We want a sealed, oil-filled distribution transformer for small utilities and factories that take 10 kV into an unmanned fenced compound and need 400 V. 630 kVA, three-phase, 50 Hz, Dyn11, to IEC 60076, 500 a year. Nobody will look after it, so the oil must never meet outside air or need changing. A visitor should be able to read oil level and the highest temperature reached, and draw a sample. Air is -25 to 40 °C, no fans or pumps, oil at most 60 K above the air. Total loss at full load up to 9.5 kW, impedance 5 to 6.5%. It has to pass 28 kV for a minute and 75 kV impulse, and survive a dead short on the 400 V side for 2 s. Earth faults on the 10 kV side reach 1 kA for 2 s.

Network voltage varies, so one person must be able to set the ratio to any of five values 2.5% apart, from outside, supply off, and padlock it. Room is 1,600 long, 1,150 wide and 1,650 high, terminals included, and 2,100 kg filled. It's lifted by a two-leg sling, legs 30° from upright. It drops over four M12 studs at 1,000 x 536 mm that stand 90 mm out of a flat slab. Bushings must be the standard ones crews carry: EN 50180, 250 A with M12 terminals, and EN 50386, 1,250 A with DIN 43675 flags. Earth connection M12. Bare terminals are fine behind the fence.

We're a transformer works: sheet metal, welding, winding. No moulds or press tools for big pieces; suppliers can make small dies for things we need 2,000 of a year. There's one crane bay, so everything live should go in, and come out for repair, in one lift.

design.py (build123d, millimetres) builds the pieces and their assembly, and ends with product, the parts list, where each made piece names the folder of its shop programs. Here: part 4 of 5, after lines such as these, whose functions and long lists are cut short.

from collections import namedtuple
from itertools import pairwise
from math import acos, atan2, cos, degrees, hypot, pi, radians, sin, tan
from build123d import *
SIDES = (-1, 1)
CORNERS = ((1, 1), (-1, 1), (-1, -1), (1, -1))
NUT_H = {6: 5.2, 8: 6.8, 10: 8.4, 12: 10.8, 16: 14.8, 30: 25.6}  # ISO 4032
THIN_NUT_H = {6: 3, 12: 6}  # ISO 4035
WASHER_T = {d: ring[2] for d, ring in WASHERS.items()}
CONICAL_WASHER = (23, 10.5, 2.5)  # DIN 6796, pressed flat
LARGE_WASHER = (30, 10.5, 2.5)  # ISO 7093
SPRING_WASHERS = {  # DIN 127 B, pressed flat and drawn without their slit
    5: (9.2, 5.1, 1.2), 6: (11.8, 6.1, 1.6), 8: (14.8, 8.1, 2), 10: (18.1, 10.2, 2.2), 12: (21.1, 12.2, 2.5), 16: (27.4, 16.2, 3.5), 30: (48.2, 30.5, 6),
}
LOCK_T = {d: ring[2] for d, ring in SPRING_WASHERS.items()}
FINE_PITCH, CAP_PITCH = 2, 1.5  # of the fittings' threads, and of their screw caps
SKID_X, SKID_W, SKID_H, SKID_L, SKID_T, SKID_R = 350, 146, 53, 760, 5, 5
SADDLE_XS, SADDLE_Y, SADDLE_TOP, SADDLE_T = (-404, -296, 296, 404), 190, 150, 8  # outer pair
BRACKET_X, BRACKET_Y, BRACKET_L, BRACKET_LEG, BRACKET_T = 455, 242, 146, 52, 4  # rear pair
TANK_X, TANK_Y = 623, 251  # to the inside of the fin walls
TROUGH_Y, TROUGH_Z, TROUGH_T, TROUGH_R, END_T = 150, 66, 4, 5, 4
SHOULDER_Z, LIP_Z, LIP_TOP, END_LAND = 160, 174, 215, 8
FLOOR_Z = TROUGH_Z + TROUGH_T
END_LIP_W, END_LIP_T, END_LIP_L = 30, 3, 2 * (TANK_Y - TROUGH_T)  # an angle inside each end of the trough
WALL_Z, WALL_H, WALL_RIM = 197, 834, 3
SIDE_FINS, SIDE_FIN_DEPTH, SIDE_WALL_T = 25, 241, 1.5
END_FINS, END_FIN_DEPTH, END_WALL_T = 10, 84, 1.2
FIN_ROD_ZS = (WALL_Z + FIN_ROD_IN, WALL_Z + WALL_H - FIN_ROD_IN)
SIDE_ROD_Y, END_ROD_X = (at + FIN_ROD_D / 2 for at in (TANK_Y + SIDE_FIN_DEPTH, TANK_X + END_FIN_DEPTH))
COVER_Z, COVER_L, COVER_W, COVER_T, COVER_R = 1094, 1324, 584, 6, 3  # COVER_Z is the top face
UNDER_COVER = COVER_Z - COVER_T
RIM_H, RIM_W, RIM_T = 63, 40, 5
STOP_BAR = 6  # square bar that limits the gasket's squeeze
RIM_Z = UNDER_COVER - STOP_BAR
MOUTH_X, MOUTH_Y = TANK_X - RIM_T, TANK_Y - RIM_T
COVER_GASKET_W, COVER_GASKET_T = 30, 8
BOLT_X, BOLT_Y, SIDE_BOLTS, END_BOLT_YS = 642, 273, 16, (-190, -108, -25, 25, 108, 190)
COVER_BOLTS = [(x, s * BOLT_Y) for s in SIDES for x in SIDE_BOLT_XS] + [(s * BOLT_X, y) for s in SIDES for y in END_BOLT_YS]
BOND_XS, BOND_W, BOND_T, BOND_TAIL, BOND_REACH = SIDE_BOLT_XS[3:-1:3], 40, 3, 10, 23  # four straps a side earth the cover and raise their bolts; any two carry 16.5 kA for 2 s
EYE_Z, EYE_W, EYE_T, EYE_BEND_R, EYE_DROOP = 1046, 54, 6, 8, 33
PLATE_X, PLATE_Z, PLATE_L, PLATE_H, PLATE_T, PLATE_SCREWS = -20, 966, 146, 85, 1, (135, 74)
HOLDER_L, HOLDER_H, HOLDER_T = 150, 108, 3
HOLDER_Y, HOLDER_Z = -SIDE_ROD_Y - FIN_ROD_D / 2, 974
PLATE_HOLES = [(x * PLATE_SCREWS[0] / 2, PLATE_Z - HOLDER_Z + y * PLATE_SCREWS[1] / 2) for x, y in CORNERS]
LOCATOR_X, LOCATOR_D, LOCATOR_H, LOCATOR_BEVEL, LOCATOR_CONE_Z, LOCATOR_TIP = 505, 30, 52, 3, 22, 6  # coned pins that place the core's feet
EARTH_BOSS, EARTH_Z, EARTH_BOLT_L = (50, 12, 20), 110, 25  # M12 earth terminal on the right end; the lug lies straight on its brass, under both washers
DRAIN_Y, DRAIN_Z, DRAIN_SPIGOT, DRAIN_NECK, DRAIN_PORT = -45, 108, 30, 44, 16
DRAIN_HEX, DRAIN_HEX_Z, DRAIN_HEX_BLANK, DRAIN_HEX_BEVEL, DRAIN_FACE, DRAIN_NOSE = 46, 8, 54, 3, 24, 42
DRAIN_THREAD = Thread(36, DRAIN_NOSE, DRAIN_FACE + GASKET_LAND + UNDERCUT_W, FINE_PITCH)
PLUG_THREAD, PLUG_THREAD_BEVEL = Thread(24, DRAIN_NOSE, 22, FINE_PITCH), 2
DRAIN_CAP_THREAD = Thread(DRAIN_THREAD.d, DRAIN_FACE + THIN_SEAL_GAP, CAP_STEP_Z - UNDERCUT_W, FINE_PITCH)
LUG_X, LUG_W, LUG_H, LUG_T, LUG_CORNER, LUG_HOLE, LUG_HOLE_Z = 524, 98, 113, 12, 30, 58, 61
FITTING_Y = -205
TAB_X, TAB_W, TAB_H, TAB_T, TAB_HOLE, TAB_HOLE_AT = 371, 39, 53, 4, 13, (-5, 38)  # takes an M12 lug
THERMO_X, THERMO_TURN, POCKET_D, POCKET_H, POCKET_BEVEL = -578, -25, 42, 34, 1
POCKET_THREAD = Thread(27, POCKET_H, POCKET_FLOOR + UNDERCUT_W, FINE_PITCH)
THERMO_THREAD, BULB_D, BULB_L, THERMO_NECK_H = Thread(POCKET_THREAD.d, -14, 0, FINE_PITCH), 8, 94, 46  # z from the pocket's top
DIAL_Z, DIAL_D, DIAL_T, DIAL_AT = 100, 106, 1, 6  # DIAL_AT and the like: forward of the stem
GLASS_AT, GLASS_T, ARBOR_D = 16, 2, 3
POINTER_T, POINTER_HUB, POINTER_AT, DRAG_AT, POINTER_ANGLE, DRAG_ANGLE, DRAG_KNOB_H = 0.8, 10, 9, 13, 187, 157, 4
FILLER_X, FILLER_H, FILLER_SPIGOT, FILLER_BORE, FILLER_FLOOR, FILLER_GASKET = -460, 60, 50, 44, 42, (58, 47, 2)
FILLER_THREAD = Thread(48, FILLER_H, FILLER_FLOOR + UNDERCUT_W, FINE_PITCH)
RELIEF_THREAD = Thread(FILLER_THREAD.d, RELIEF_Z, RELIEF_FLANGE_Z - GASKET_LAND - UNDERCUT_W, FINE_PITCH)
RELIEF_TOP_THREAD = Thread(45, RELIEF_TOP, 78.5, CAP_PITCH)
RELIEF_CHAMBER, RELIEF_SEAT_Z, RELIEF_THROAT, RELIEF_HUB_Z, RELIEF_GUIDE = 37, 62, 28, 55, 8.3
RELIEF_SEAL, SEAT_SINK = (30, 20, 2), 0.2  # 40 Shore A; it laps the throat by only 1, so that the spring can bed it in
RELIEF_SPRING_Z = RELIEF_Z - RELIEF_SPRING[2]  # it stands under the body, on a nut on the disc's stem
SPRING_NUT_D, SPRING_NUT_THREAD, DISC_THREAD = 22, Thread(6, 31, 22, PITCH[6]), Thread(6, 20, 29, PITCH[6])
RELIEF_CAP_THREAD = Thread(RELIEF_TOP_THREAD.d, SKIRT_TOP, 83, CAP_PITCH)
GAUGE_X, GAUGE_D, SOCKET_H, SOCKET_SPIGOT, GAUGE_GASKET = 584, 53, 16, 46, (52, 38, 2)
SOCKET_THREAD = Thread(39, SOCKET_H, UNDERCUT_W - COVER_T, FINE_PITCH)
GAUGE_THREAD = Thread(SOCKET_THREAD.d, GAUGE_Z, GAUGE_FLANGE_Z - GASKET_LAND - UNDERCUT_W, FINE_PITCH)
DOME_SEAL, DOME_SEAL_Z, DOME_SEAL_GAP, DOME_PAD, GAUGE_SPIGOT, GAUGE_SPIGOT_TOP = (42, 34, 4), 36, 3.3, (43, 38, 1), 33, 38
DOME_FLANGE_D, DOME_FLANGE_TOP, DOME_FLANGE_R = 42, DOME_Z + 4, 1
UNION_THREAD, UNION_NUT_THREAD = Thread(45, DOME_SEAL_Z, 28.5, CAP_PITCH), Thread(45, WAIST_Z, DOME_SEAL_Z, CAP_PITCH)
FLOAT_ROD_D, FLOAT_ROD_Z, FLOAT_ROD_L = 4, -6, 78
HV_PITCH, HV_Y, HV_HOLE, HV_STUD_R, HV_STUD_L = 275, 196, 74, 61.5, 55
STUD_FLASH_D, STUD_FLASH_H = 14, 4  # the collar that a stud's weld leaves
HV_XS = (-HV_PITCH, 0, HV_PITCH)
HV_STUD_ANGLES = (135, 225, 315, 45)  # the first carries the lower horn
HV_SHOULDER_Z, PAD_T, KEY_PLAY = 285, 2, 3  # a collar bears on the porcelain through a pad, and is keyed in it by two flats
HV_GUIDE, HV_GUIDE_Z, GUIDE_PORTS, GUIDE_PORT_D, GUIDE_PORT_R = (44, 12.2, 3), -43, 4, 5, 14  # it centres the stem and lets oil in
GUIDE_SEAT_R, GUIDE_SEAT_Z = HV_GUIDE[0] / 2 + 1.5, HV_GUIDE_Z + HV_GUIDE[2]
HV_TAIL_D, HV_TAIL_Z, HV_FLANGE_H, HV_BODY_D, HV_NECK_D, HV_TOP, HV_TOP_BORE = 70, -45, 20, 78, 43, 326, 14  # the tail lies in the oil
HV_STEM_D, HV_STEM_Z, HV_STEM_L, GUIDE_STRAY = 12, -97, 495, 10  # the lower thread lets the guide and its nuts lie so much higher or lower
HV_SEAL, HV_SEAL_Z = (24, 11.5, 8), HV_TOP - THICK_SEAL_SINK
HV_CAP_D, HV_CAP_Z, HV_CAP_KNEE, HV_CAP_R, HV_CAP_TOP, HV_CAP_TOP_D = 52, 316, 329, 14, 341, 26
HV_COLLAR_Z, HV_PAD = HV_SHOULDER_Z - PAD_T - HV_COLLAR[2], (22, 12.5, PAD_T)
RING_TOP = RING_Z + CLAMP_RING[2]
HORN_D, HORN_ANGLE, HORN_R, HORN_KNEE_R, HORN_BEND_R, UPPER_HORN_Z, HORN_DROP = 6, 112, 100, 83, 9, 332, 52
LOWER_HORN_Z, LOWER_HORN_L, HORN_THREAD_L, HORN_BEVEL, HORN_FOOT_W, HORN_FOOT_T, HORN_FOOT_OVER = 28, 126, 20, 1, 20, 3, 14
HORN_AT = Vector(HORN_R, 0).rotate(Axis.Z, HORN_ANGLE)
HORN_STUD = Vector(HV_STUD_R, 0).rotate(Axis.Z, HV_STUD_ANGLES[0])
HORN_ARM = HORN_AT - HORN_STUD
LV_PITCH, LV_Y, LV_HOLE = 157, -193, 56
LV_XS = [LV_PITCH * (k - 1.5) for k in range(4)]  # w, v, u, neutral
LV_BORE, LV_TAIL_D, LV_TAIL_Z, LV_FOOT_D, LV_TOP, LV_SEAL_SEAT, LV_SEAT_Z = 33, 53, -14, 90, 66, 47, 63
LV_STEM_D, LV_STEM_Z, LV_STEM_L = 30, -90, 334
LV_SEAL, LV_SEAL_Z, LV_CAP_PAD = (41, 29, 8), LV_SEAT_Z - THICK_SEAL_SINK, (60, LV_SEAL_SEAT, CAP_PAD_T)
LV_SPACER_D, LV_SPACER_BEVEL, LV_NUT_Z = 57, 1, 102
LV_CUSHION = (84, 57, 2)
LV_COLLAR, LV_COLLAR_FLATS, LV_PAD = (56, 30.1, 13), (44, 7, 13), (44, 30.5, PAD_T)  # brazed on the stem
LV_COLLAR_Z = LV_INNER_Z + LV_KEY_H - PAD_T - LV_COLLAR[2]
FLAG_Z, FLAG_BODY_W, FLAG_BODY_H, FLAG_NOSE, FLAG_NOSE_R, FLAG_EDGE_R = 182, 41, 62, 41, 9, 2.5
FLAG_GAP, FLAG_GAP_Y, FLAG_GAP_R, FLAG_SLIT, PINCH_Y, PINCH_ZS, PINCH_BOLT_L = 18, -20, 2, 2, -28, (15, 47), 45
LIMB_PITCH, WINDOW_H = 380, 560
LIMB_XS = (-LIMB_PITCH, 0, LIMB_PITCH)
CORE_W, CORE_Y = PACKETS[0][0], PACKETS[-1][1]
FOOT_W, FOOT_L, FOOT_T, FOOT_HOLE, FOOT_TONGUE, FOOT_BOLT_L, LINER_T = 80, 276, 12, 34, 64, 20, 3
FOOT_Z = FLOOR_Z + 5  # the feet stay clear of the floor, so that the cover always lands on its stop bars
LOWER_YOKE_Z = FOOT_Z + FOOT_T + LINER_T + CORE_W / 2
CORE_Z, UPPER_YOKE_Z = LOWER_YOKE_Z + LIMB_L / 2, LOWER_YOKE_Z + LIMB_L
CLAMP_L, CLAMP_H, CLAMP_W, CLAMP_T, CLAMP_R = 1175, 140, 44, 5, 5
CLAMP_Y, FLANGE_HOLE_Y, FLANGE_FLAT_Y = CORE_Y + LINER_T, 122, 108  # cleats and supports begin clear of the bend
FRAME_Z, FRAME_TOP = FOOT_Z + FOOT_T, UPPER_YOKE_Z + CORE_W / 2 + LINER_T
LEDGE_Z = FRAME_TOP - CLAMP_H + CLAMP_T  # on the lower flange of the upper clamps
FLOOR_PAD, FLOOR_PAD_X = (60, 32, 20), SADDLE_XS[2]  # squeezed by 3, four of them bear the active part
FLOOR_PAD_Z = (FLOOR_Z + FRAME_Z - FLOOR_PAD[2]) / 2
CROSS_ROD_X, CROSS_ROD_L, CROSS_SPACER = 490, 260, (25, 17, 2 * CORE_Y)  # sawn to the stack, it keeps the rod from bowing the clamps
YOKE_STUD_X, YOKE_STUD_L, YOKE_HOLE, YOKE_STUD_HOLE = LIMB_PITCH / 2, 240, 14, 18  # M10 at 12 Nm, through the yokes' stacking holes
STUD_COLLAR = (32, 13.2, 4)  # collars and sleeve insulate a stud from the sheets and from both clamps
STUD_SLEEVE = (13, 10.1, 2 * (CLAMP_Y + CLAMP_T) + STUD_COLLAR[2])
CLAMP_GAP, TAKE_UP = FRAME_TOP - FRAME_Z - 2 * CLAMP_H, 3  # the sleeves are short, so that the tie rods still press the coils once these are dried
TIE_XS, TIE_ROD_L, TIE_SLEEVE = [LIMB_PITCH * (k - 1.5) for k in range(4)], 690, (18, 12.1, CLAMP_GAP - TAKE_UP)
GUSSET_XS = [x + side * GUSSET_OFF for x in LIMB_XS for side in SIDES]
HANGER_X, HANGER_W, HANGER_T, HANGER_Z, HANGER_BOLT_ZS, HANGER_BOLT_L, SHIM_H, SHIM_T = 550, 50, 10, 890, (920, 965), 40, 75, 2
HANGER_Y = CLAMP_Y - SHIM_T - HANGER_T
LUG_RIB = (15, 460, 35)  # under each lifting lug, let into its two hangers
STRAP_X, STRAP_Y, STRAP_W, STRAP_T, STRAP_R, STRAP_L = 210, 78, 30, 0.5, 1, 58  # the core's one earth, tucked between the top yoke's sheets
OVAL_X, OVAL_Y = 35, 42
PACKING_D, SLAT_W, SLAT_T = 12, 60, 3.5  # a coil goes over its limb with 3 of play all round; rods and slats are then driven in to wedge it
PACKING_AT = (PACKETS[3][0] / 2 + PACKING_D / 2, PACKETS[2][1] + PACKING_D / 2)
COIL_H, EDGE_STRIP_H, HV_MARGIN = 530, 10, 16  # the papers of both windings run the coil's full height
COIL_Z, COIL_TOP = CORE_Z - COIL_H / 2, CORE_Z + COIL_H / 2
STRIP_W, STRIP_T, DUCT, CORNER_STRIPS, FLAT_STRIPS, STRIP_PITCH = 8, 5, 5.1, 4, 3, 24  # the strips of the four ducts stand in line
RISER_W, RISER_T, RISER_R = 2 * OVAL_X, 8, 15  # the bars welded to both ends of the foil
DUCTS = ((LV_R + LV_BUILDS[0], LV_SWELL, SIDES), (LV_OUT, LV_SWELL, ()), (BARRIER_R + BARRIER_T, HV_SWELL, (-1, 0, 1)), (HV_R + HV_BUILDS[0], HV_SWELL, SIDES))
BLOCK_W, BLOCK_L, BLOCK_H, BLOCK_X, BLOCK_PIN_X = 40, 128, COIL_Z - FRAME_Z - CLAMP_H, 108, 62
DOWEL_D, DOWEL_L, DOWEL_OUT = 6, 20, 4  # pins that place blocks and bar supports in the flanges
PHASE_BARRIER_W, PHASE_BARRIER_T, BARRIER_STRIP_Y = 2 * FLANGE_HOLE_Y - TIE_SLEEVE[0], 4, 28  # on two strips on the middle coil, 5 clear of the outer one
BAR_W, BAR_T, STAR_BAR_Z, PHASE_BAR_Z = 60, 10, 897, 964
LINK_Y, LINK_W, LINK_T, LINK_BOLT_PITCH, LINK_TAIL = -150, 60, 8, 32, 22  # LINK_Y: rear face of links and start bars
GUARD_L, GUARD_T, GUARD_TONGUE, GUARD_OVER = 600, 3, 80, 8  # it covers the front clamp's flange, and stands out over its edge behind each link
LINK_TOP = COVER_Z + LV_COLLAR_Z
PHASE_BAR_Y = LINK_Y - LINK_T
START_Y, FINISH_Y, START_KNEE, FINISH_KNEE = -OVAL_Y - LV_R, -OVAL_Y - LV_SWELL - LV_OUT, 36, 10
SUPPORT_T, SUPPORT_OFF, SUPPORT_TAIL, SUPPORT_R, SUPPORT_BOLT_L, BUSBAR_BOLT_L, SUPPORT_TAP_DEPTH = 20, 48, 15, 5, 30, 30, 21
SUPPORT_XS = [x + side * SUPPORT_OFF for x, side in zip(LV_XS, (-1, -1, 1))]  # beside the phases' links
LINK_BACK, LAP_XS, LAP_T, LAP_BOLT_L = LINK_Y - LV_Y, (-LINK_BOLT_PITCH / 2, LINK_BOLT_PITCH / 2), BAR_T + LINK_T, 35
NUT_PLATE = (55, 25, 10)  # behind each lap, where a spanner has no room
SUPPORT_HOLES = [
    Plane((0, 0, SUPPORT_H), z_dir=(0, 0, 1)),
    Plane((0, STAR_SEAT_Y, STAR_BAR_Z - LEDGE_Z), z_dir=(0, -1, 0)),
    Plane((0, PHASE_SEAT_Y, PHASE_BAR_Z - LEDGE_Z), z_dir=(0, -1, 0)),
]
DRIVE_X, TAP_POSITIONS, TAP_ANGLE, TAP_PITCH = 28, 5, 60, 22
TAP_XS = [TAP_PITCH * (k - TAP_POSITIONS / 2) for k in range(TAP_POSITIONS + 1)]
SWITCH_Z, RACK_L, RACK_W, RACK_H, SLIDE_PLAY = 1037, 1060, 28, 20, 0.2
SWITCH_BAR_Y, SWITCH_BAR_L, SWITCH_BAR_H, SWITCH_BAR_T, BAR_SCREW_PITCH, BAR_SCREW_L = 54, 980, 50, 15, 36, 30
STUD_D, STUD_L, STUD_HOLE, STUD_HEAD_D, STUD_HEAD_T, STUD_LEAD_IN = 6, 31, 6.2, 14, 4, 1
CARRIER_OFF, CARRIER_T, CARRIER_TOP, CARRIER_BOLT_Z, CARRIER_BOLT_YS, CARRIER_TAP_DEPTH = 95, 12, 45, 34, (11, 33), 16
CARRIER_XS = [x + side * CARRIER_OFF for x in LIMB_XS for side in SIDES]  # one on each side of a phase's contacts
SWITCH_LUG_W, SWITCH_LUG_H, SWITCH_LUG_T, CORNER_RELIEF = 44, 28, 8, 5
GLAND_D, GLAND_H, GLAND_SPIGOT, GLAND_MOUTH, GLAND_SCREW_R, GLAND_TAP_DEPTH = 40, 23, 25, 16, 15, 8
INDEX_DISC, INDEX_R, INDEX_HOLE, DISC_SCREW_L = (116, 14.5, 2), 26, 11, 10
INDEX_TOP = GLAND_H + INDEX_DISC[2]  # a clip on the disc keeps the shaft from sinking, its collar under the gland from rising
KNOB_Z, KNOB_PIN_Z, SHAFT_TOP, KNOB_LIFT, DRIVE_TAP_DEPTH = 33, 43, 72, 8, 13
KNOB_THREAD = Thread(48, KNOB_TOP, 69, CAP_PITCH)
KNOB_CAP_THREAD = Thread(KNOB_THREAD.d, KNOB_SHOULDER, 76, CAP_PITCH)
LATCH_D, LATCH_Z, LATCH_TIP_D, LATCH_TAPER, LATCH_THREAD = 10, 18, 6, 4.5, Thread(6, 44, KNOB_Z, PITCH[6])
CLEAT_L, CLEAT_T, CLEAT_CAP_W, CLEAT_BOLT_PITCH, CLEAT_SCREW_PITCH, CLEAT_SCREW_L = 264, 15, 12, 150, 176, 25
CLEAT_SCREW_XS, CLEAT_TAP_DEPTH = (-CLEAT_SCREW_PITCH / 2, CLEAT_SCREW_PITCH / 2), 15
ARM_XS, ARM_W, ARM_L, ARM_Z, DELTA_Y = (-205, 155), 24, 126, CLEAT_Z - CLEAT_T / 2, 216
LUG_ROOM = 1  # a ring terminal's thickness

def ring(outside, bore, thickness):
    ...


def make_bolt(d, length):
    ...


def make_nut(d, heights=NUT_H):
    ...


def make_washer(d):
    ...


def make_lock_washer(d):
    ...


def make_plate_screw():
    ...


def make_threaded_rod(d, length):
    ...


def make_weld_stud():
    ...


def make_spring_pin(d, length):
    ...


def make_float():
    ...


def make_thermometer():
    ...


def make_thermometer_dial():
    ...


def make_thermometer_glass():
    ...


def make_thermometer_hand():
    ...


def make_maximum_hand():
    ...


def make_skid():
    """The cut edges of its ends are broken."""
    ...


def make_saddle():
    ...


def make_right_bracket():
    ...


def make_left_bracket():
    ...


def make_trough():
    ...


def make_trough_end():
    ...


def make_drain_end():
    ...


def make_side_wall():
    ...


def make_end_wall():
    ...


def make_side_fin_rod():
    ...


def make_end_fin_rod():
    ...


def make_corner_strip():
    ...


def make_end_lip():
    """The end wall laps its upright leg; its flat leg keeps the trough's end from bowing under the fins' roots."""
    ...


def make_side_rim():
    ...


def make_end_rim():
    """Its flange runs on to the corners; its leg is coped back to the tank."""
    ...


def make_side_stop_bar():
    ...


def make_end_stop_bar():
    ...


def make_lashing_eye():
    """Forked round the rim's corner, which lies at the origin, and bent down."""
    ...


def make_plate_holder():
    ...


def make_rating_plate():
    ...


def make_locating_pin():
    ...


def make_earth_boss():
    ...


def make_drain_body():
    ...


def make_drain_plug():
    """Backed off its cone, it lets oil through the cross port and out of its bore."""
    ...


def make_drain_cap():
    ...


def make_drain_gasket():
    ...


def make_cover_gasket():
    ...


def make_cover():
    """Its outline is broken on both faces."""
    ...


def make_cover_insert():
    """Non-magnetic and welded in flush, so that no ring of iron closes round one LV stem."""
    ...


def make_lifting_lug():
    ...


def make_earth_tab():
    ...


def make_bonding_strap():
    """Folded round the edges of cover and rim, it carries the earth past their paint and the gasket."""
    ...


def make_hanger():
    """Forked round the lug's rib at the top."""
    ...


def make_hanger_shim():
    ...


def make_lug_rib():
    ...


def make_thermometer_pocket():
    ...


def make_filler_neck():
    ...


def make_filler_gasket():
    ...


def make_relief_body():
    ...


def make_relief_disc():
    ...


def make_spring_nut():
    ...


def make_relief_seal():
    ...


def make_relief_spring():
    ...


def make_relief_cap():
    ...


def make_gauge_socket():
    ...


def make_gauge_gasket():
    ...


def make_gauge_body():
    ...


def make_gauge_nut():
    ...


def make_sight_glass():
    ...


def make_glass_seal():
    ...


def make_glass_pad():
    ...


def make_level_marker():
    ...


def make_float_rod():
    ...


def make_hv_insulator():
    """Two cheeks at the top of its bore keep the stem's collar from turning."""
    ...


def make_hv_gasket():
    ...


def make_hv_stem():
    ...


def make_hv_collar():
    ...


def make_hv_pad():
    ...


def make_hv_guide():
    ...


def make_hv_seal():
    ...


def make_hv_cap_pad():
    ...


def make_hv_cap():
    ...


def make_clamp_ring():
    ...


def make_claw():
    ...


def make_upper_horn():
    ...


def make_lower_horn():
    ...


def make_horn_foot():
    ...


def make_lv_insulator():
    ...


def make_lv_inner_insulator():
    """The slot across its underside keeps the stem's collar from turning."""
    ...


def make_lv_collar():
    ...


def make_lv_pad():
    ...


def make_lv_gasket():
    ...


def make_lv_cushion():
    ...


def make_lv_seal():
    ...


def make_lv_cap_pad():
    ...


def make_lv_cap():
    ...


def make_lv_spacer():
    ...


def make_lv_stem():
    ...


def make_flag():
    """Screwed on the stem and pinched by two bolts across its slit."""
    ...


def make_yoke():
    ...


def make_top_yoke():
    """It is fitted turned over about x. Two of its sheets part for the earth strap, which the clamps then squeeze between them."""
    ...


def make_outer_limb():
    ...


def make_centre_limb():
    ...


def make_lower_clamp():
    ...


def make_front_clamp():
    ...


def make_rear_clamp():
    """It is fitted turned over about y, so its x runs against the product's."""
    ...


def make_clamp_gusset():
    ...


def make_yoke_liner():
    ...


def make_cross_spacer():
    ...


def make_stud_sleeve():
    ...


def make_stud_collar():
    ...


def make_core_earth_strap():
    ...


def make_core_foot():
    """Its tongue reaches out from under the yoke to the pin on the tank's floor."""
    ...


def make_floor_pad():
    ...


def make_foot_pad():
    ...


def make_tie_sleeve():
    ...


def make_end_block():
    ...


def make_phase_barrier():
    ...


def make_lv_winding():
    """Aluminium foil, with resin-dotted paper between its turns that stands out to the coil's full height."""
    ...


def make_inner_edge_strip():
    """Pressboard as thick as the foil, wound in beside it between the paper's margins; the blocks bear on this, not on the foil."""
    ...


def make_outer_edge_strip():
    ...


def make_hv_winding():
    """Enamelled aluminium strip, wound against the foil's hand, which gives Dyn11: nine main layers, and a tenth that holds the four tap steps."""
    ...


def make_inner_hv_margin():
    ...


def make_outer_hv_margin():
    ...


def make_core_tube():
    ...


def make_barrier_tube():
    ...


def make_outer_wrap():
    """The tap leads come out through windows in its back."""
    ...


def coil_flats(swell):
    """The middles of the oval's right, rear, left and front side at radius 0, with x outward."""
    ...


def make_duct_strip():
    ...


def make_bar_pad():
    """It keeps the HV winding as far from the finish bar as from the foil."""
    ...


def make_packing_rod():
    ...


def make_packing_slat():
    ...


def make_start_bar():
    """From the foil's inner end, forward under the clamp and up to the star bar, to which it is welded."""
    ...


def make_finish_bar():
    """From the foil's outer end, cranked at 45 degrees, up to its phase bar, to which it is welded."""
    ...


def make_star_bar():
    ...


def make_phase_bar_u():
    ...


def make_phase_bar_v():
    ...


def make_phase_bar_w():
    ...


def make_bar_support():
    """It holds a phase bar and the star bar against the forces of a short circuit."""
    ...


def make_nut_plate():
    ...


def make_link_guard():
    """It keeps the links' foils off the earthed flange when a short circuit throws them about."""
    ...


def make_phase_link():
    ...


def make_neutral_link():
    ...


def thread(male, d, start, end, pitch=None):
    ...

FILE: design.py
THREADS = {
    "Drain body": [thread(True, *DRAIN_THREAD), thread(False, *PLUG_THREAD)],
    "Drain plug": [thread(True, *PLUG_THREAD)],
    "Drain cap": [thread(False, *DRAIN_CAP_THREAD)],
    "Earth boss": [thread(False, 12, 0, EARTH_BOSS[2])],
    "Plate holder": [thread(False, 3, [*at, 0], [*at, HOLDER_T]) for at in PLATE_HOLES],
    "Thermometer pocket": [thread(False, *POCKET_THREAD)],
    "Thermometer": [thread(True, *THERMO_THREAD)],
    "Filler neck": [thread(False, *FILLER_THREAD)],
    "Relief body": [thread(True, *RELIEF_THREAD), thread(True, *RELIEF_TOP_THREAD)],
    "Relief cap": [thread(False, *RELIEF_CAP_THREAD)],
    "Relief disc": [thread(True, *DISC_THREAD)],
    "Spring nut": [thread(False, *SPRING_NUT_THREAD)],
    "Gauge socket": [thread(False, *SOCKET_THREAD)],
    "Gauge body": [thread(True, *GAUGE_THREAD), thread(True, *UNION_THREAD)],
    "Gauge nut": [thread(False, *UNION_NUT_THREAD)],
    "Weld stud": [thread(True, 10, 2 * STUD_FLASH_H, HV_STUD_L)],
    "HV stem": [thread(True, HV_STEM_D, 0, GUIDE_SEAT_Z + GUIDE_STRAY - HV_STEM_Z), thread(True, HV_STEM_D, HV_CAP_TOP - HV_STEM_Z - 3, HV_STEM_L)],
    "Lower horn": [thread(True, HORN_D, 0, HORN_THREAD_L)],
    "LV stem": [thread(True, LV_STEM_D, 0, LV_COLLAR_Z - LV_STEM_Z - 3, FINE_PITCH), thread(True, LV_STEM_D, LV_NUT_Z - LV_STEM_Z - 10, LV_STEM_L, FINE_PITCH)],
    "Flag": [thread(False, LV_STEM_D, 0, FLAG_BODY_H, FINE_PITCH), *[thread(False, 10, [-FLAG_GAP / 2, PINCH_Y, z], [-FLAG_BODY_W / 2, PINCH_Y, z]) for z in PINCH_ZS]],
    "Core foot": [thread(False, 10, [0, side * FLANGE_HOLE_Y, 0], [0, side * FLANGE_HOLE_Y, FOOT_T]) for side in SIDES],
    "Nut plate": [thread(False, 10, [x, 0, NUT_PLATE[2]], [x, 0, 0]) for x in LAP_XS],
    "Bar support": [thread(False, 8, list(mouth.origin), list(mouth.offset(-SUPPORT_TAP_DEPTH).origin)) for mouth in SUPPORT_HOLES],
    "Cleat": [thread(False, 6, [x, 0, 0], [x, -CLEAT_TAP_DEPTH, 0]) for x in CLEAT_SCREW_XS],
    "Gland": [thread(False, 5, [0, side * GLAND_SCREW_R, GLAND_H], [0, side * GLAND_SCREW_R, GLAND_H - GLAND_TAP_DEPTH]) for side in SIDES],
    "Latch pin": [thread(True, *LATCH_THREAD)],
    "Tap knob": [thread(True, *KNOB_THREAD), thread(False, 6, [-INDEX_R, 0, KNOB_Z], [-INDEX_R, 0, KNOB_Z + DRIVE_TAP_DEPTH])],
    "Knob cap": [thread(False, *KNOB_CAP_THREAD)],
    "Tap shaft": [thread(False, 6, SHAFT_TOP, SHAFT_TOP - DRIVE_TAP_DEPTH)],
    "Tap stud": [thread(True, STUD_D, SWITCH_BAR_T - 2, STUD_L)],
    "Carrier": [thread(False, 5, [0, SWITCH_BAR_Y, side * BAR_SCREW_PITCH / 2], [0, SWITCH_BAR_Y - CARRIER_TAP_DEPTH, side * BAR_SCREW_PITCH / 2]) for side in SIDES],
    "Carrier lug": [thread(False, 6, *[[x, y, SWITCH_Z + CARRIER_BOLT_Z - UNDER_COVER] for x in (0, SWITCH_LUG_T)]) for y in CARRIER_BOLT_YS],
}


# ======== Placing and naming copies

TO_FRONT, TO_REAR, TO_RIGHT, TO_LEFT, TO_FLOOR = Rot(90, 0, 0), Rot(-90, 0, 0), Rot(0, 90, 0), Rot(0, -90, 0), Rot(180, 0, 0)  # where a piece's z points
UP, DOWN, FRONT, REAR, LEFT, RIGHT = [0, 0, 1], [0, 0, -1], [0, -1, 0], [0, 1, 0], [-1, 0, 0], [1, 0, 0]


def lift(z):
    return Pos(0, 0, z)


def strip_places(radius, swell, front):
    """The strips of one duct, evenly round each corner and along each flat."""
    angles, row = [90 * (n + 0.5) / CORNER_STRIPS for n in range(CORNER_STRIPS)], [n - (FLAT_STRIPS - 1) / 2 for n in range(FLAT_STRIPS)]
    corners = [Pos(x * OVAL_X, y * OVAL_Y - swell * (y < 0)) * Rot(0, 0, 90 * k + angle) for k, (x, y) in enumerate(CORNERS) for angle in angles]
    flats = [flat * Pos(0, n * STRIP_PITCH) for flat, places in zip(coil_flats(swell), (row, row, row, front)) for n in places]
    return [place * Pos(radius + STRIP_T / 2, 0) for place in corners + flats]


def some(piece, count, batch=0):
    """The names of count copies: the first ones, or a later batch of as many."""
    return [f"{piece}-{batch * count + k + 1}" for k in range(count)]


def put(copies, way, travel):
    return {"put": [copies] if isinstance(copies, str) else copies, "from": way, "travel": travel}


def tucked(copies, way, travel, aside, reach=200):
    """A piece that is brought in from the side, and then onto its seat."""
    return {"put": copies, "path": [[travel * v for v in way], [reach * v for v in aside]]}


def joined(copies, others, kind):
    return [[copy, other, kind] for copy in copies for other in others]


def made(material, finish, *names):
    return {name: {"folder": name.lower().replace(" ", "_"), "material": material, "finish": finish} for name in names}


def lock_washer(d, grams):
    outside, bore, thickness = SPRING_WASHERS[d]
    return {"bought": f"spring lock washer M{d}, DIN 127 B, {bore} x {outside} x {thickness}", "material": "spring steel", "finish": "zinc steel", "grams": grams}


if __name__ == "__main__":
    long_sides, ends = (Rot(0, 0, 180), Rot(0, 0, 0)), (Rot(0, 0, 90), Rot(0, 0, -90))  # front, rear; left, right
    plate_at = Pos(PLATE_X, HOLDER_Y - HOLDER_T, PLATE_Z) * TO_FRONT
    drain_at = Pos(-TANK_X - END_T, DRAIN_Y, DRAIN_Z) * TO_LEFT
    earth_at = Pos(TANK_X + END_T, 0, EARTH_Z) * TO_RIGHT
    bonded = [(Pos(at), BOND_T * (at[0] in BOND_XS)) for at in COVER_BOLTS]
    cover_nuts_at = [at * lift(RIM_Z - RIM_T - strap) * TO_FLOOR for at, strap in bonded]
    pocket_at, filler_at, gauge_at = (Pos(x, FITTING_Y, COVER_Z) for x in (THERMO_X, FILLER_X, GAUGE_X))
    thermometer_at = pocket_at * lift(POCKET_H) * Rot(0, 0, THERMO_TURN)
    dial_at = thermometer_at * lift(DIAL_Z) * TO_FRONT
    hv_at, lv_at = [Pos(x, HV_Y, COVER_Z) for x in HV_XS], [Pos(x, LV_Y, COVER_Z) for x in LV_XS]
    claws_at = [at * Rot(0, 0, angle) * Pos(HV_STUD_R, 0) for at in hv_at for angle in HV_STUD_ANGLES]
    ring_nuts_at = [at * lift(RING_TOP + HORN_FOOT_T * (k % len(HV_STUD_ANGLES) == 0)) for k, at in enumerate(claws_at)]
    terminal_z = HV_CAP_TOP + 2 * NUT_H[12]
    lead_z = HV_GUIDE_Z - NUT_H[12]
    hv_nut_zs = (HV_CAP_TOP, HV_CAP_TOP + NUT_H[12], terminal_z + 2 * WASHER_T[12] + LOCK_T[12], *[lead_z - k * (LUG_ROOM + NUT_H[12]) for k in range(3)])
    pinch_bolts_at = [at * Pos(FLAG_BODY_W / 2, PINCH_Y, FLAG_Z + z) * TO_RIGHT for at in lv_at for z in PINCH_ZS]
    link_nuts_at = [Pos(x, LV_Y, LINK_TOP - LINK_T) * TO_FLOOR for x in LV_XS]
    coils_at = [Pos(x, 0, COIL_Z) for x in LIMB_XS]
    foil_edges_at = [at * lift(z) for at in coils_at for z in (0, COIL_H - EDGE_STRIP_H)]
    strips_at = [place for duct in DUCTS for place in strip_places(*duct)]
    hv_margins_at = [at * lift(z) for at in coils_at for z in (0, COIL_H - HV_MARGIN)]
    slats_at = [at * Rot(0, 0, 90 * k) * Pos(flat + SLAT_T / 2, 0) for at in coils_at for k, flat in enumerate((CORE_W / 2, CORE_Y) * 2)]
    barrier_strips_at = [Pos(x * (LIMB_PITCH - PHASE_BARRIER_T - STRIP_T) / 2, y * BARRIER_STRIP_Y, COIL_Z) for x in SIDES for y in SIDES]
    foot_bolts_at = [Pos(x * LIMB_PITCH, y * FLANGE_HOLE_Y, FRAME_Z + CLAMP_T) for y in SIDES for x in SIDES]
    cross_rods_at = [Pos(side * CROSS_ROD_X, 0, z) for z in (LOWER_YOKE_Z, UPPER_YOKE_Z) for side in SIDES]
    cross_nuts_at = [at * way * lift(CLAMP_Y + CLAMP_T) for way in (TO_FRONT, TO_REAR) for at in cross_rods_at]
    yoke_studs_at = [Pos(side * YOKE_STUD_X, 0, z) for z in (LOWER_YOKE_Z, UPPER_YOKE_Z) for side in SIDES]
    yoke_nuts_at = [at * way * lift(CLAMP_Y + CLAMP_T + STUD_COLLAR[2]) for way in (TO_FRONT, TO_REAR) for at in yoke_studs_at]
    clamps_at = [*[turn * Pos(0, CLAMP_Y, FRAME_Z) for turn in long_sides], *[turn * Pos(0, CLAMP_Y, FRAME_TOP) * Rot(0, 180, 0) for turn in long_sides]]
    flanges_at = [Pos(x, side * FLANGE_HOLE_Y, CORE_Z) * way * lift(-CLAMP_GAP / 2) * turn for way in (Rot(0, 0, 0), TO_FLOOR) for side in SIDES for x in LIMB_XS for turn in long_sides]
    ties_at = [Pos(x, side * FLANGE_HOLE_Y, CORE_Z) for side in SIDES for x in TIE_XS]
    tie_nuts_at = [at * way * lift(CLAMP_GAP / 2 + CLAMP_T) for way in (TO_FLOOR, Rot(0, 0, 0)) for at in ties_at]
    hangers_at = [Pos(side * HANGER_X, 0) * turn * Pos(0, HANGER_Y) for turn in long_sides for side in SIDES]
    hanger_bolts_at = [at * lift(z) * TO_FRONT for at in hangers_at for z in HANGER_BOLT_ZS]
    hanger_nuts_at = [at * TO_FLOOR * lift(HANGER_T + SHIM_T + CLAMP_T) for at in hanger_bolts_at]
    cleat_bolts_at = [Pos(x + side * CLEAT_BOLT_PITCH / 2, FLANGE_HOLE_Y, FRAME_TOP) for x in LIMB_XS for side in SIDES]
    cleat_bolts_at += [Pos(x, FLANGE_HOLE_Y, FRAME_TOP) for x in ARM_XS]
    cleat_nuts_at = [at * TO_FLOOR * lift(CLAMP_T + CLEAT_T) for at in cleat_bolts_at]
    strap_bolt_at = Pos(STRAP_X, FLANGE_HOLE_Y, FRAME_TOP)
    laps = [*[(x, LINK_Y - LAP_T, PHASE_BAR_Z) for x in LV_XS[:3]], (LV_XS[3], LINK_Y - LINK_T, STAR_BAR_Z)]
    laps_at = [Pos(lap) * TO_FRONT for lap in laps]
    lap_bolts_at = [at * Pos(x, 0) for at in laps_at for x in LAP_XS]
    supports_at = [Pos(x, -FLANGE_HOLE_Y, LEDGE_Z) for x in SUPPORT_XS]
    support_bolts_at = [at * SUPPORT_HOLES[0].location * lift(CLAMP_T + GUARD_T) for at in supports_at]
    busbar_bolts_at = [at * mouth.location * lift(BAR_T) for mouth in SUPPORT_HOLES[1:] for at in supports_at]
    drive_at = Pos(DRIVE_X, 0, COVER_Z)
    disc_screws_at = [drive_at * Pos(0, side * GLAND_SCREW_R, INDEX_TOP) for side in SIDES]
    taps_at = [Pos(x + tap, SWITCH_BAR_Y, SWITCH_Z) * TO_REAR for x in LIMB_XS for tap in TAP_XS]
    carrier_bolts_at = [Pos(x - CARRIER_T / 2, y, SWITCH_Z + CARRIER_BOLT_Z) * TO_LEFT for x in CARRIER_XS for y in CARRIER_BOLT_YS]
    bar_screws_at = [Pos(x, SWITCH_BAR_Y + SWITCH_BAR_T, SWITCH_Z + side * BAR_SCREW_PITCH / 2) * TO_REAR for x in CARRIER_XS for side in SIDES]
    tap_lug_at = SWITCH_BAR_T + WASHER_T[6] + THIN_NUT_H[6]

    def placed(piece, places):
        return [place * piece for place in places]

    assembly = Compound(children=[
        *placed(make_skid(), [Pos(side * SKID_X, 0) for side in SIDES]),  # Skid
        *placed(make_saddle(), [Pos(x, 0, SKID_H) for x in SADDLE_XS]),  # Saddle
        *placed(make_right_bracket(), [turn * Pos(BRACKET_X, BRACKET_Y, SKID_H) for turn in long_sides]),  # Right bracket
        *placed(make_left_bracket(), [turn * Pos(-BRACKET_X, BRACKET_Y, SKID_H) for turn in long_sides]),  # Left bracket
        lift(TROUGH_Z) * make_trough(),  # Trough-1
        Pos(-TANK_X - END_T / 2, 0, TROUGH_Z) * make_drain_end(),  # Drain end-1
        Pos(TANK_X + END_T / 2, 0, TROUGH_Z) * make_trough_end(),  # Trough end-1
        *placed(make_end_lip(), [turn * Pos(0, TANK_X, LIP_TOP - END_LIP_W) * Rot(0, 0, 180) for turn in ends]),  # End lip
        *placed(make_locating_pin(), [Pos(side * LOCATOR_X, 0, FLOOR_Z) for side in SIDES]),  # Locating pin
        *placed(make_side_wall(), [turn * Pos(0, TANK_Y, WALL_Z) for turn in long_sides]),  # Side wall
        *placed(make_end_wall(), [turn * Pos(0, TANK_X, WALL_Z) for turn in ends]),  # End wall
        *placed(make_side_fin_rod(), [turn * Pos(0, SIDE_ROD_Y, z) * TO_RIGHT for turn in long_sides for z in FIN_ROD_ZS]),  # Side fin rod
        *placed(make_end_fin_rod(), [turn * Pos(0, END_ROD_X, z) * TO_RIGHT for turn in ends for z in FIN_ROD_ZS]),  # End fin rod
        *placed(make_corner_strip(), [Pos(x * (TANK_X + END_WALL_T), y * (TANK_Y + SIDE_WALL_T), WALL_Z) * Rot(0, 0, 90 * k) for k, (x, y) in enumerate(CORNERS)]),  # Corner strip
        *placed(make_side_rim(), [turn * Pos(0, MOUTH_Y, RIM_Z) for turn in long_sides]),  # Side rim
        *placed(make_end_rim(), [turn * Pos(0, MOUTH_X, RIM_Z) for turn in ends]),  # End rim
        *placed(make_side_stop_bar(), [turn * Pos(0, MOUTH_Y + STOP_BAR / 2, RIM_Z) for turn in long_sides]),  # Side stop bar
        *placed(make_end_stop_bar(), [turn * Pos(0, MOUTH_X + STOP_BAR / 2, RIM_Z) for turn in ends]),  # End stop bar
        *placed(make_lashing_eye(), [Pos(x * TANK_X, y * TANK_Y, EYE_Z) * Rot(0, 0, 45 + 90 * k) for k, (x, y) in enumerate(CORNERS)]),  # Lashing eye
        Pos(PLATE_X, HOLDER_Y, HOLDER_Z) * TO_FRONT * make_plate_holder(),  # Plate holder-1
        plate_at * make_rating_plate(),  # Rating plate-1
        *placed(make_plate_screw(), [plate_at * at * lift(PLATE_T) for at in GridLocations(*PLATE_SCREWS, 2, 2)]),  # Plate screw
        drain_at * make_drain_body(),  # Drain body-1
        drain_at * make_drain_plug(),  # Drain plug-1
        drain_at * lift(DRAIN_FACE) * make_drain_gasket(),  # Drain gasket-1
        drain_at * make_drain_cap(),  # Drain cap-1
        earth_at * make_earth_boss(),  # Earth boss-1
        *placed(make_washer(12), [earth_at * lift(EARTH_BOSS[2] + k * WASHER_T[12]) for k in range(2)]),  # Earth washer
        earth_at * lift(EARTH_BOSS[2] + 2 * WASHER_T[12]) * make_lock_washer(12),  # Earth lock washer-1
        earth_at * lift(EARTH_BOSS[2] + 2 * WASHER_T[12] + LOCK_T[12]) * make_bolt(12, EARTH_BOLT_L),  # Earth bolt-1
        lift(RIM_Z - (COVER_GASKET_T - STOP_BAR) / 2) * make_cover_gasket(),  # Cover gasket-1
        lift(UNDER_COVER) * make_cover(),  # Cover-1
        Pos(0, LV_Y, UNDER_COVER) * make_cover_insert(),  # Cover insert-1
        *placed(make_bonding_strap(), [turn * Pos(x, BOLT_Y, COVER_Z) for turn in long_sides for x in BOND_XS]),  # Bonding strap
        *placed(make_bolt(8, 35), [at * lift(COVER_Z + strap) for at, strap in bonded]),  # Cover bolt
        *placed(make_washer(8), cover_nuts_at),  # Cover washer
        *placed(make_nut(8), [at * lift(WASHER_T[8]) for at in cover_nuts_at]),  # Cover nut
        *placed(make_lifting_lug(), [Pos(side * LUG_X, 0, COVER_Z) for side in SIDES]),  # Lifting lug
        *placed(make_lug_rib(), [Pos(side * HANGER_X, 0, UNDER_COVER - LUG_RIB[2]) for side in SIDES]),  # Lug rib
        Pos(TAB_X, FITTING_Y, COVER_Z) * make_earth_tab(),  # Earth tab-1
        pocket_at * make_thermometer_pocket(),  # Thermometer pocket-1
        thermometer_at * make_thermometer(),  # Thermometer-1
        dial_at * lift(DIAL_AT) * make_thermometer_dial(),  # Thermometer dial-1
        dial_at * lift(GLASS_AT) * make_thermometer_glass(),  # Thermometer glass-1
        dial_at * lift(POINTER_AT) * Rot(0, 0, POINTER_ANGLE) * make_thermometer_hand(),  # Thermometer hand-1
        dial_at * lift(DRAG_AT) * Rot(0, 0, DRAG_ANGLE) * make_maximum_hand(),  # Maximum hand-1
        filler_at * make_filler_neck(),  # Filler neck-1
        filler_at * lift(FILLER_H) * make_filler_gasket(),  # Filler gasket-1
        filler_at * make_relief_body(),  # Relief body-1
        filler_at * lift(RELIEF_SEAT_Z - SEAT_SINK) * make_relief_seal(),  # Relief seal-1
        filler_at * make_relief_disc(),  # Relief disc-1
        filler_at * lift(RELIEF_SPRING_Z) * make_relief_spring(),  # Relief spring-1
        filler_at * make_spring_nut(),  # Spring nut-1
        filler_at * make_relief_cap(),  # Relief cap-1
        gauge_at * make_gauge_socket(),  # Gauge socket-1
        gauge_at * lift(SOCKET_H) * make_gauge_gasket(),  # Gauge gasket-1
        gauge_at * make_gauge_body(),  # Gauge body-1
        gauge_at * lift(DOME_SEAL_Z) * make_glass_seal(),  # Glass seal-1
        gauge_at * make_sight_glass(),  # Sight glass-1
        gauge_at * lift(DOME_FLANGE_TOP) * make_glass_pad(),  # Glass pad-1
        gauge_at * make_gauge_nut(),  # Gauge nut-1
        gauge_at * make_level_marker(),  # Level marker-1
        gauge_at * lift(FLOAT_ROD_Z) * make_float_rod(),  # Float rod-1
        gauge_at * make_float(),  # Float-1
        *placed(make_hv_insulator(), hv_at),  # HV insulator
        *placed(make_hv_gasket(), hv_at),  # HV gasket
        *placed(make_hv_stem(), [at * lift(HV_STEM_Z) for at in hv_at]),  # HV stem
        *placed(make_hv_collar(), [at * lift(HV_COLLAR_Z) for at in hv_at]),  # HV collar
        *placed(make_hv_pad(), [at * lift(HV_SHOULDER_Z - PAD_T) for at in hv_at]),  # HV pad
        *placed(make_hv_guide(), [at * lift(HV_GUIDE_Z) for at in hv_at]),  # HV guide
        *placed(make_hv_seal(), [at * lift(HV_SEAL_Z) for at in hv_at]),  # HV seal

        *placed(make_hv_cap_pad(), [at * lift(HV_TOP) for at in hv_at]),  # HV cap pad
        *placed(make_hv_cap(), [at * Rot(0, 0, HORN_ANGLE) for at in hv_at]),  # HV cap
        *placed(make_nut(12), [at * lift(z) * Rot(0, 0, 90) for z in hv_nut_zs for at in hv_at]),  # HV nut
        *placed(make_washer(12), [at * lift(terminal_z + k * WASHER_T[12]) for k in range(2) for at in hv_at]),  # HV washer
        *placed(make_lock_washer(12), [at * lift(terminal_z + 2 * WASHER_T[12]) for at in hv_at]),  # HV lock washer
        *placed(make_nut(12, THIN_NUT_H), [at * lift(hv_nut_zs[-1] - THIN_NUT_H[12]) for at in hv_at]),  # HV lock nut
        *placed(make_weld_stud(), claws_at),  # Weld stud
        *placed(make_claw(), claws_at),  # Claw
        *placed(make_clamp_ring(), hv_at),  # Clamp ring
        *placed(make_nut(10), ring_nuts_at),  # Ring nut
        *placed(make_upper_horn(), [at * lift(UPPER_HORN_Z) * Rot(0, 0, HORN_ANGLE) for at in hv_at]),  # Upper horn
        *placed(make_horn_foot(), [at * Pos(HORN_STUD) * lift(RING_TOP) * Rot(0, 0, degrees(atan2(HORN_ARM.Y, HORN_ARM.X))) for at in hv_at]),  # Horn foot
        *placed(make_lower_horn(), [at * Pos(HORN_AT) * lift(LOWER_HORN_Z) for at in hv_at]),  # Lower horn
        *placed(make_nut(6), [at * Pos(HORN_AT) * lift(z) for z in (RING_TOP + HORN_FOOT_T, RING_TOP - NUT_H[6]) for at in hv_at]),  # Horn nut
        *placed(make_lv_insulator(), lv_at),  # LV insulator
        *placed(make_lv_inner_insulator(), lv_at),  # LV inner insulator
        *placed(make_lv_gasket(), lv_at),  # LV gasket
        *placed(make_lv_cushion(), [at * lift(-COVER_T - LV_CUSHION[2]) for at in lv_at]),  # LV cushion
        *placed(make_lv_seal(), [at * lift(LV_SEAL_Z) for at in lv_at]),  # LV seal
        *placed(make_lv_cap_pad(), [at * lift(LV_TOP) for at in lv_at]),  # LV cap pad
        *placed(make_lv_cap(), lv_at),  # LV cap
        *placed(make_lv_spacer(), lv_at),  # LV spacer
        *placed(make_lv_stem(), [at * lift(LV_STEM_Z) for at in lv_at]),  # LV stem
        *placed(make_nut(30), [at * lift(LV_NUT_Z) * Rot(0, 0, 45) for at in lv_at]),  # LV nut
        *placed(make_lv_collar(), [at * lift(LV_COLLAR_Z) for at in lv_at]),  # LV collar
        *placed(make_lv_pad(), [at * lift(LV_COLLAR_Z + LV_COLLAR[2]) for at in lv_at]),  # LV pad
        *placed(make_lock_washer(30), link_nuts_at),  # Link washer
        *placed(make_nut(30), [at * lift(LOCK_T[30]) for at in link_nuts_at]),  # Link nut
        *placed(make_flag(), [at * lift(FLAG_Z) for at in lv_at]),  # Flag
        *placed(make_lock_washer(10), pinch_bolts_at),  # Pinch washer
        *placed(make_bolt(10, PINCH_BOLT_L), [at * lift(LOCK_T[10]) for at in pinch_bolts_at]),  # Pinch bolt
        lift(LOWER_YOKE_Z) * make_yoke(),  # Yoke-1
        lift(UPPER_YOKE_Z) * TO_FLOOR * make_top_yoke(),  # Top yoke-1
        *placed(make_outer_limb(), [turn * Pos(LIMB_PITCH, 0, CORE_Z) for turn in long_sides]),  # Outer limb
        lift(CORE_Z) * make_centre_limb(),  # Centre limb-1
        *placed(make_core_foot(), [turn * Pos(LIMB_PITCH, 0, FOOT_Z) for turn in long_sides]),  # Core foot
        *placed(make_foot_pad(), [Pos(side * LIMB_PITCH, 0, FRAME_Z) for side in SIDES]),  # Foot pad
        *placed(make_washer(10), foot_bolts_at),  # Foot washer
        *placed(make_lock_washer(10), [at * lift(WASHER_T[10]) for at in foot_bolts_at]),  # Foot lock washer
        *placed(make_bolt(10, FOOT_BOLT_L), [at * lift(WASHER_T[10] + LOCK_T[10]) for at in foot_bolts_at]),  # Foot bolt
        *placed(make_lower_clamp(), clamps_at[:2]),  # Lower clamp
        clamps_at[2] * make_front_clamp(),  # Front clamp-1
        clamps_at[3] * make_rear_clamp(),  # Rear clamp-1
        *placed(make_clamp_gusset(), [at * Pos(x, CLAMP_T, CLAMP_H - CLAMP_T) for at in clamps_at for x in GUSSET_XS]),  # Clamp gusset
        *placed(make_floor_pad(), [Pos(x * FLOOR_PAD_X, y * FLANGE_HOLE_Y, FLOOR_PAD_Z) for y in SIDES for x in SIDES]),  # Floor pad
        *placed(make_yoke_liner(), [Pos(0, side * (CORE_Y + LINER_T / 2), z) for z in (LOWER_YOKE_Z, UPPER_YOKE_Z) for side in SIDES]),  # Yoke liner
        *placed(make_threaded_rod(10, YOKE_STUD_L), [at * TO_FRONT * lift(YOKE_STUD_L / 2) for at in yoke_studs_at]),  # Yoke stud
        *placed(make_stud_sleeve(), [at * TO_FRONT * lift(-STUD_SLEEVE[2] / 2) for at in yoke_studs_at]),  # Stud sleeve
        *placed(make_stud_collar(), [at * lift(-STUD_COLLAR[2]) for at in yoke_nuts_at]),  # Stud collar
        *placed(ring(*LARGE_WASHER), yoke_nuts_at),  # Yoke washer
        *placed(make_lock_washer(10), [at * lift(LARGE_WASHER[2]) for at in yoke_nuts_at]),  # Yoke lock washer
        *placed(make_nut(10), [at * lift(LARGE_WASHER[2] + LOCK_T[10]) for at in yoke_nuts_at]),  # Yoke nut
        *placed(make_cross_spacer(), [at * TO_FRONT * lift(-CORE_Y) for at in cross_rods_at]),  # Cross spacer
        *placed(make_threaded_rod(16, CROSS_ROD_L), [at * TO_FRONT * lift(CROSS_ROD_L / 2) for at in cross_rods_at]),  # Cross rod
        *placed(make_washer(16), cross_nuts_at),  # Cross washer
        *placed(make_lock_washer(16), [at * lift(WASHER_T[16]) for at in cross_nuts_at]),  # Cross lock washer
        *placed(make_nut(16), [at * lift(WASHER_T[16] + LOCK_T[16]) for at in cross_nuts_at]),  # Cross nut
        *placed(make_threaded_rod(12, TIE_ROD_L), [at * lift(TIE_ROD_L / 2) for at in ties_at]),  # Tie rod
        *placed(make_tie_sleeve(), [at * lift(-CLAMP_GAP / 2) for at in ties_at]),  # Tie sleeve
        *placed(make_washer(12), tie_nuts_at),  # Tie washer
        *placed(make_nut(12), [at * lift(WASHER_T[12]) for at in tie_nuts_at]),  # Tie nut
        *placed(make_nut(12, THIN_NUT_H), [at * lift(WASHER_T[12] + NUT_H[12]) for at in tie_nuts_at]),  # Tie lock nut
        *placed(make_hanger(), hangers_at),  # Hanger
        *placed(make_hanger_shim(), [at * Pos(0, HANGER_T) for at in hangers_at]),  # Hanger shim
        *placed(make_bolt(12, HANGER_BOLT_L), [at * lift(WASHER_T[12]) for at in hanger_bolts_at]),  # Hanger bolt
        *placed(make_washer(12), hanger_bolts_at + hanger_nuts_at),  # Hanger washer
        *placed(make_lock_washer(12), [at * lift(WASHER_T[12]) for at in hanger_nuts_at]),  # Hanger lock washer
        *placed(make_nut(12), [at * lift(WASHER_T[12] + LOCK_T[12]) for at in hanger_nuts_at]),  # Hanger nut
        Pos(STRAP_X, STRAP_Y, FRAME_TOP) * make_core_earth_strap(),  # Core earth strap-1
        strap_bolt_at * lift(STRAP_T) * make_washer(8),  # Strap plain washer-1
        strap_bolt_at * lift(STRAP_T + WASHER_T[8]) * make_bolt(8, 20),  # Strap bolt-1
        strap_bolt_at * TO_FLOOR * lift(CLAMP_T) * make_lock_washer(8),  # Strap washer-1
        strap_bolt_at * TO_FLOOR * lift(CLAMP_T + LOCK_T[8]) * make_nut(8),  # Strap nut-1
        *placed(make_core_tube(), coils_at),  # Core tube
        *placed(make_lv_winding(), [at * lift(EDGE_STRIP_H) for at in coils_at]),  # LV winding
        *placed(make_inner_edge_strip(), foil_edges_at),  # Inner edge strip
        *placed(make_outer_edge_strip(), foil_edges_at),  # Outer edge strip
        *placed(make_barrier_tube(), coils_at),  # Barrier tube
        *placed(make_hv_winding(), [at * lift(HV_MARGIN) for at in coils_at]),  # HV winding
        *placed(make_outer_wrap(), coils_at),  # Outer wrap
        *placed(make_inner_hv_margin(), hv_margins_at),  # Inner HV margin
        *placed(make_outer_hv_margin(), hv_margins_at),  # Outer HV margin
        *placed(make_duct_strip(), [at * place for at in coils_at for place in strips_at] + barrier_strips_at),  # Duct strip
        *placed(make_packing_rod(), [at * Pos(x * PACKING_AT[0], y * PACKING_AT[1]) for at in coils_at for x, y in CORNERS]),  # Packing rod
        *placed(make_packing_slat(), slats_at),  # Packing slat
        *placed(make_end_block(), [at * Pos(BLOCK_X, 0) for at in flanges_at]),  # End block
        *placed(make_spring_pin(DOWEL_D, DOWEL_L), [at * lift(DOWEL_L - DOWEL_OUT) for at in [at * Pos(BLOCK_PIN_X, 0) for at in flanges_at] + supports_at]),  # Dowel pin
        *placed(make_phase_barrier(), [Pos(x, 0, CORE_Z - WINDOW_H / 2) for x in TIE_XS[1:3]]),  # Phase barrier
        *placed(make_start_bar(), [at * Pos(0, START_Y) for at in coils_at]),  # Start bar
        *placed(make_finish_bar(), [at * Pos(0, FINISH_Y) for at in coils_at]),  # Finish bar
        *placed(make_bar_pad(), [at * Pos(0, FINISH_Y - RISER_T - STRIP_T / 2) for at in coils_at]),  # Bar pad
        Pos(0, LINK_Y + BAR_T, STAR_BAR_Z) * make_star_bar(),  # Star bar-1
        Pos(0, PHASE_BAR_Y, PHASE_BAR_Z) * make_phase_bar_u(),  # Phase bar U-1
        Pos(0, PHASE_BAR_Y, PHASE_BAR_Z) * make_phase_bar_v(),  # Phase bar V-1
        Pos(0, PHASE_BAR_Y, PHASE_BAR_Z) * make_phase_bar_w(),  # Phase bar W-1
        *placed(make_bar_support(), supports_at),  # Bar support
        Pos(0, -CLAMP_Y, FRAME_TOP) * make_link_guard(),  # Link guard-1
        *placed(make_washer(8), support_bolts_at + busbar_bolts_at),  # Support washer
        *placed(make_lock_washer(8), [at * lift(WASHER_T[8]) for at in support_bolts_at + busbar_bolts_at]),  # Support lock washer
        *placed(make_bolt(8, SUPPORT_BOLT_L), [at * lift(WASHER_T[8] + LOCK_T[8]) for at in support_bolts_at]),  # Support bolt
        *placed(make_bolt(8, BUSBAR_BOLT_L), [at * lift(WASHER_T[8] + LOCK_T[8]) for at in busbar_bolts_at]),  # Busbar bolt
        *placed(make_phase_link(), [Pos(x, LV_Y, LINK_TOP) for x in LV_XS[:3]]),  # Phase link
        Pos(LV_XS[3], LV_Y, LINK_TOP) * make_neutral_link(),  # Neutral link-1
        *placed(make_nut_plate(), [at * lift(-LAP_T - NUT_PLATE[2]) for at in laps_at]),  # Nut plate
        *placed(ring(*LARGE_WASHER), lap_bolts_at),  # Lap washer
        *placed(ring(*CONICAL_WASHER), [at * lift(LARGE_WASHER[2]) for at in lap_bolts_at]),  # Conical washer
        *placed(make_bolt(10, LAP_BOLT_L), [at * lift(LARGE_WASHER[2] + CONICAL_WASHER[2]) for at in lap_bolts_at]),  # Lap bolt
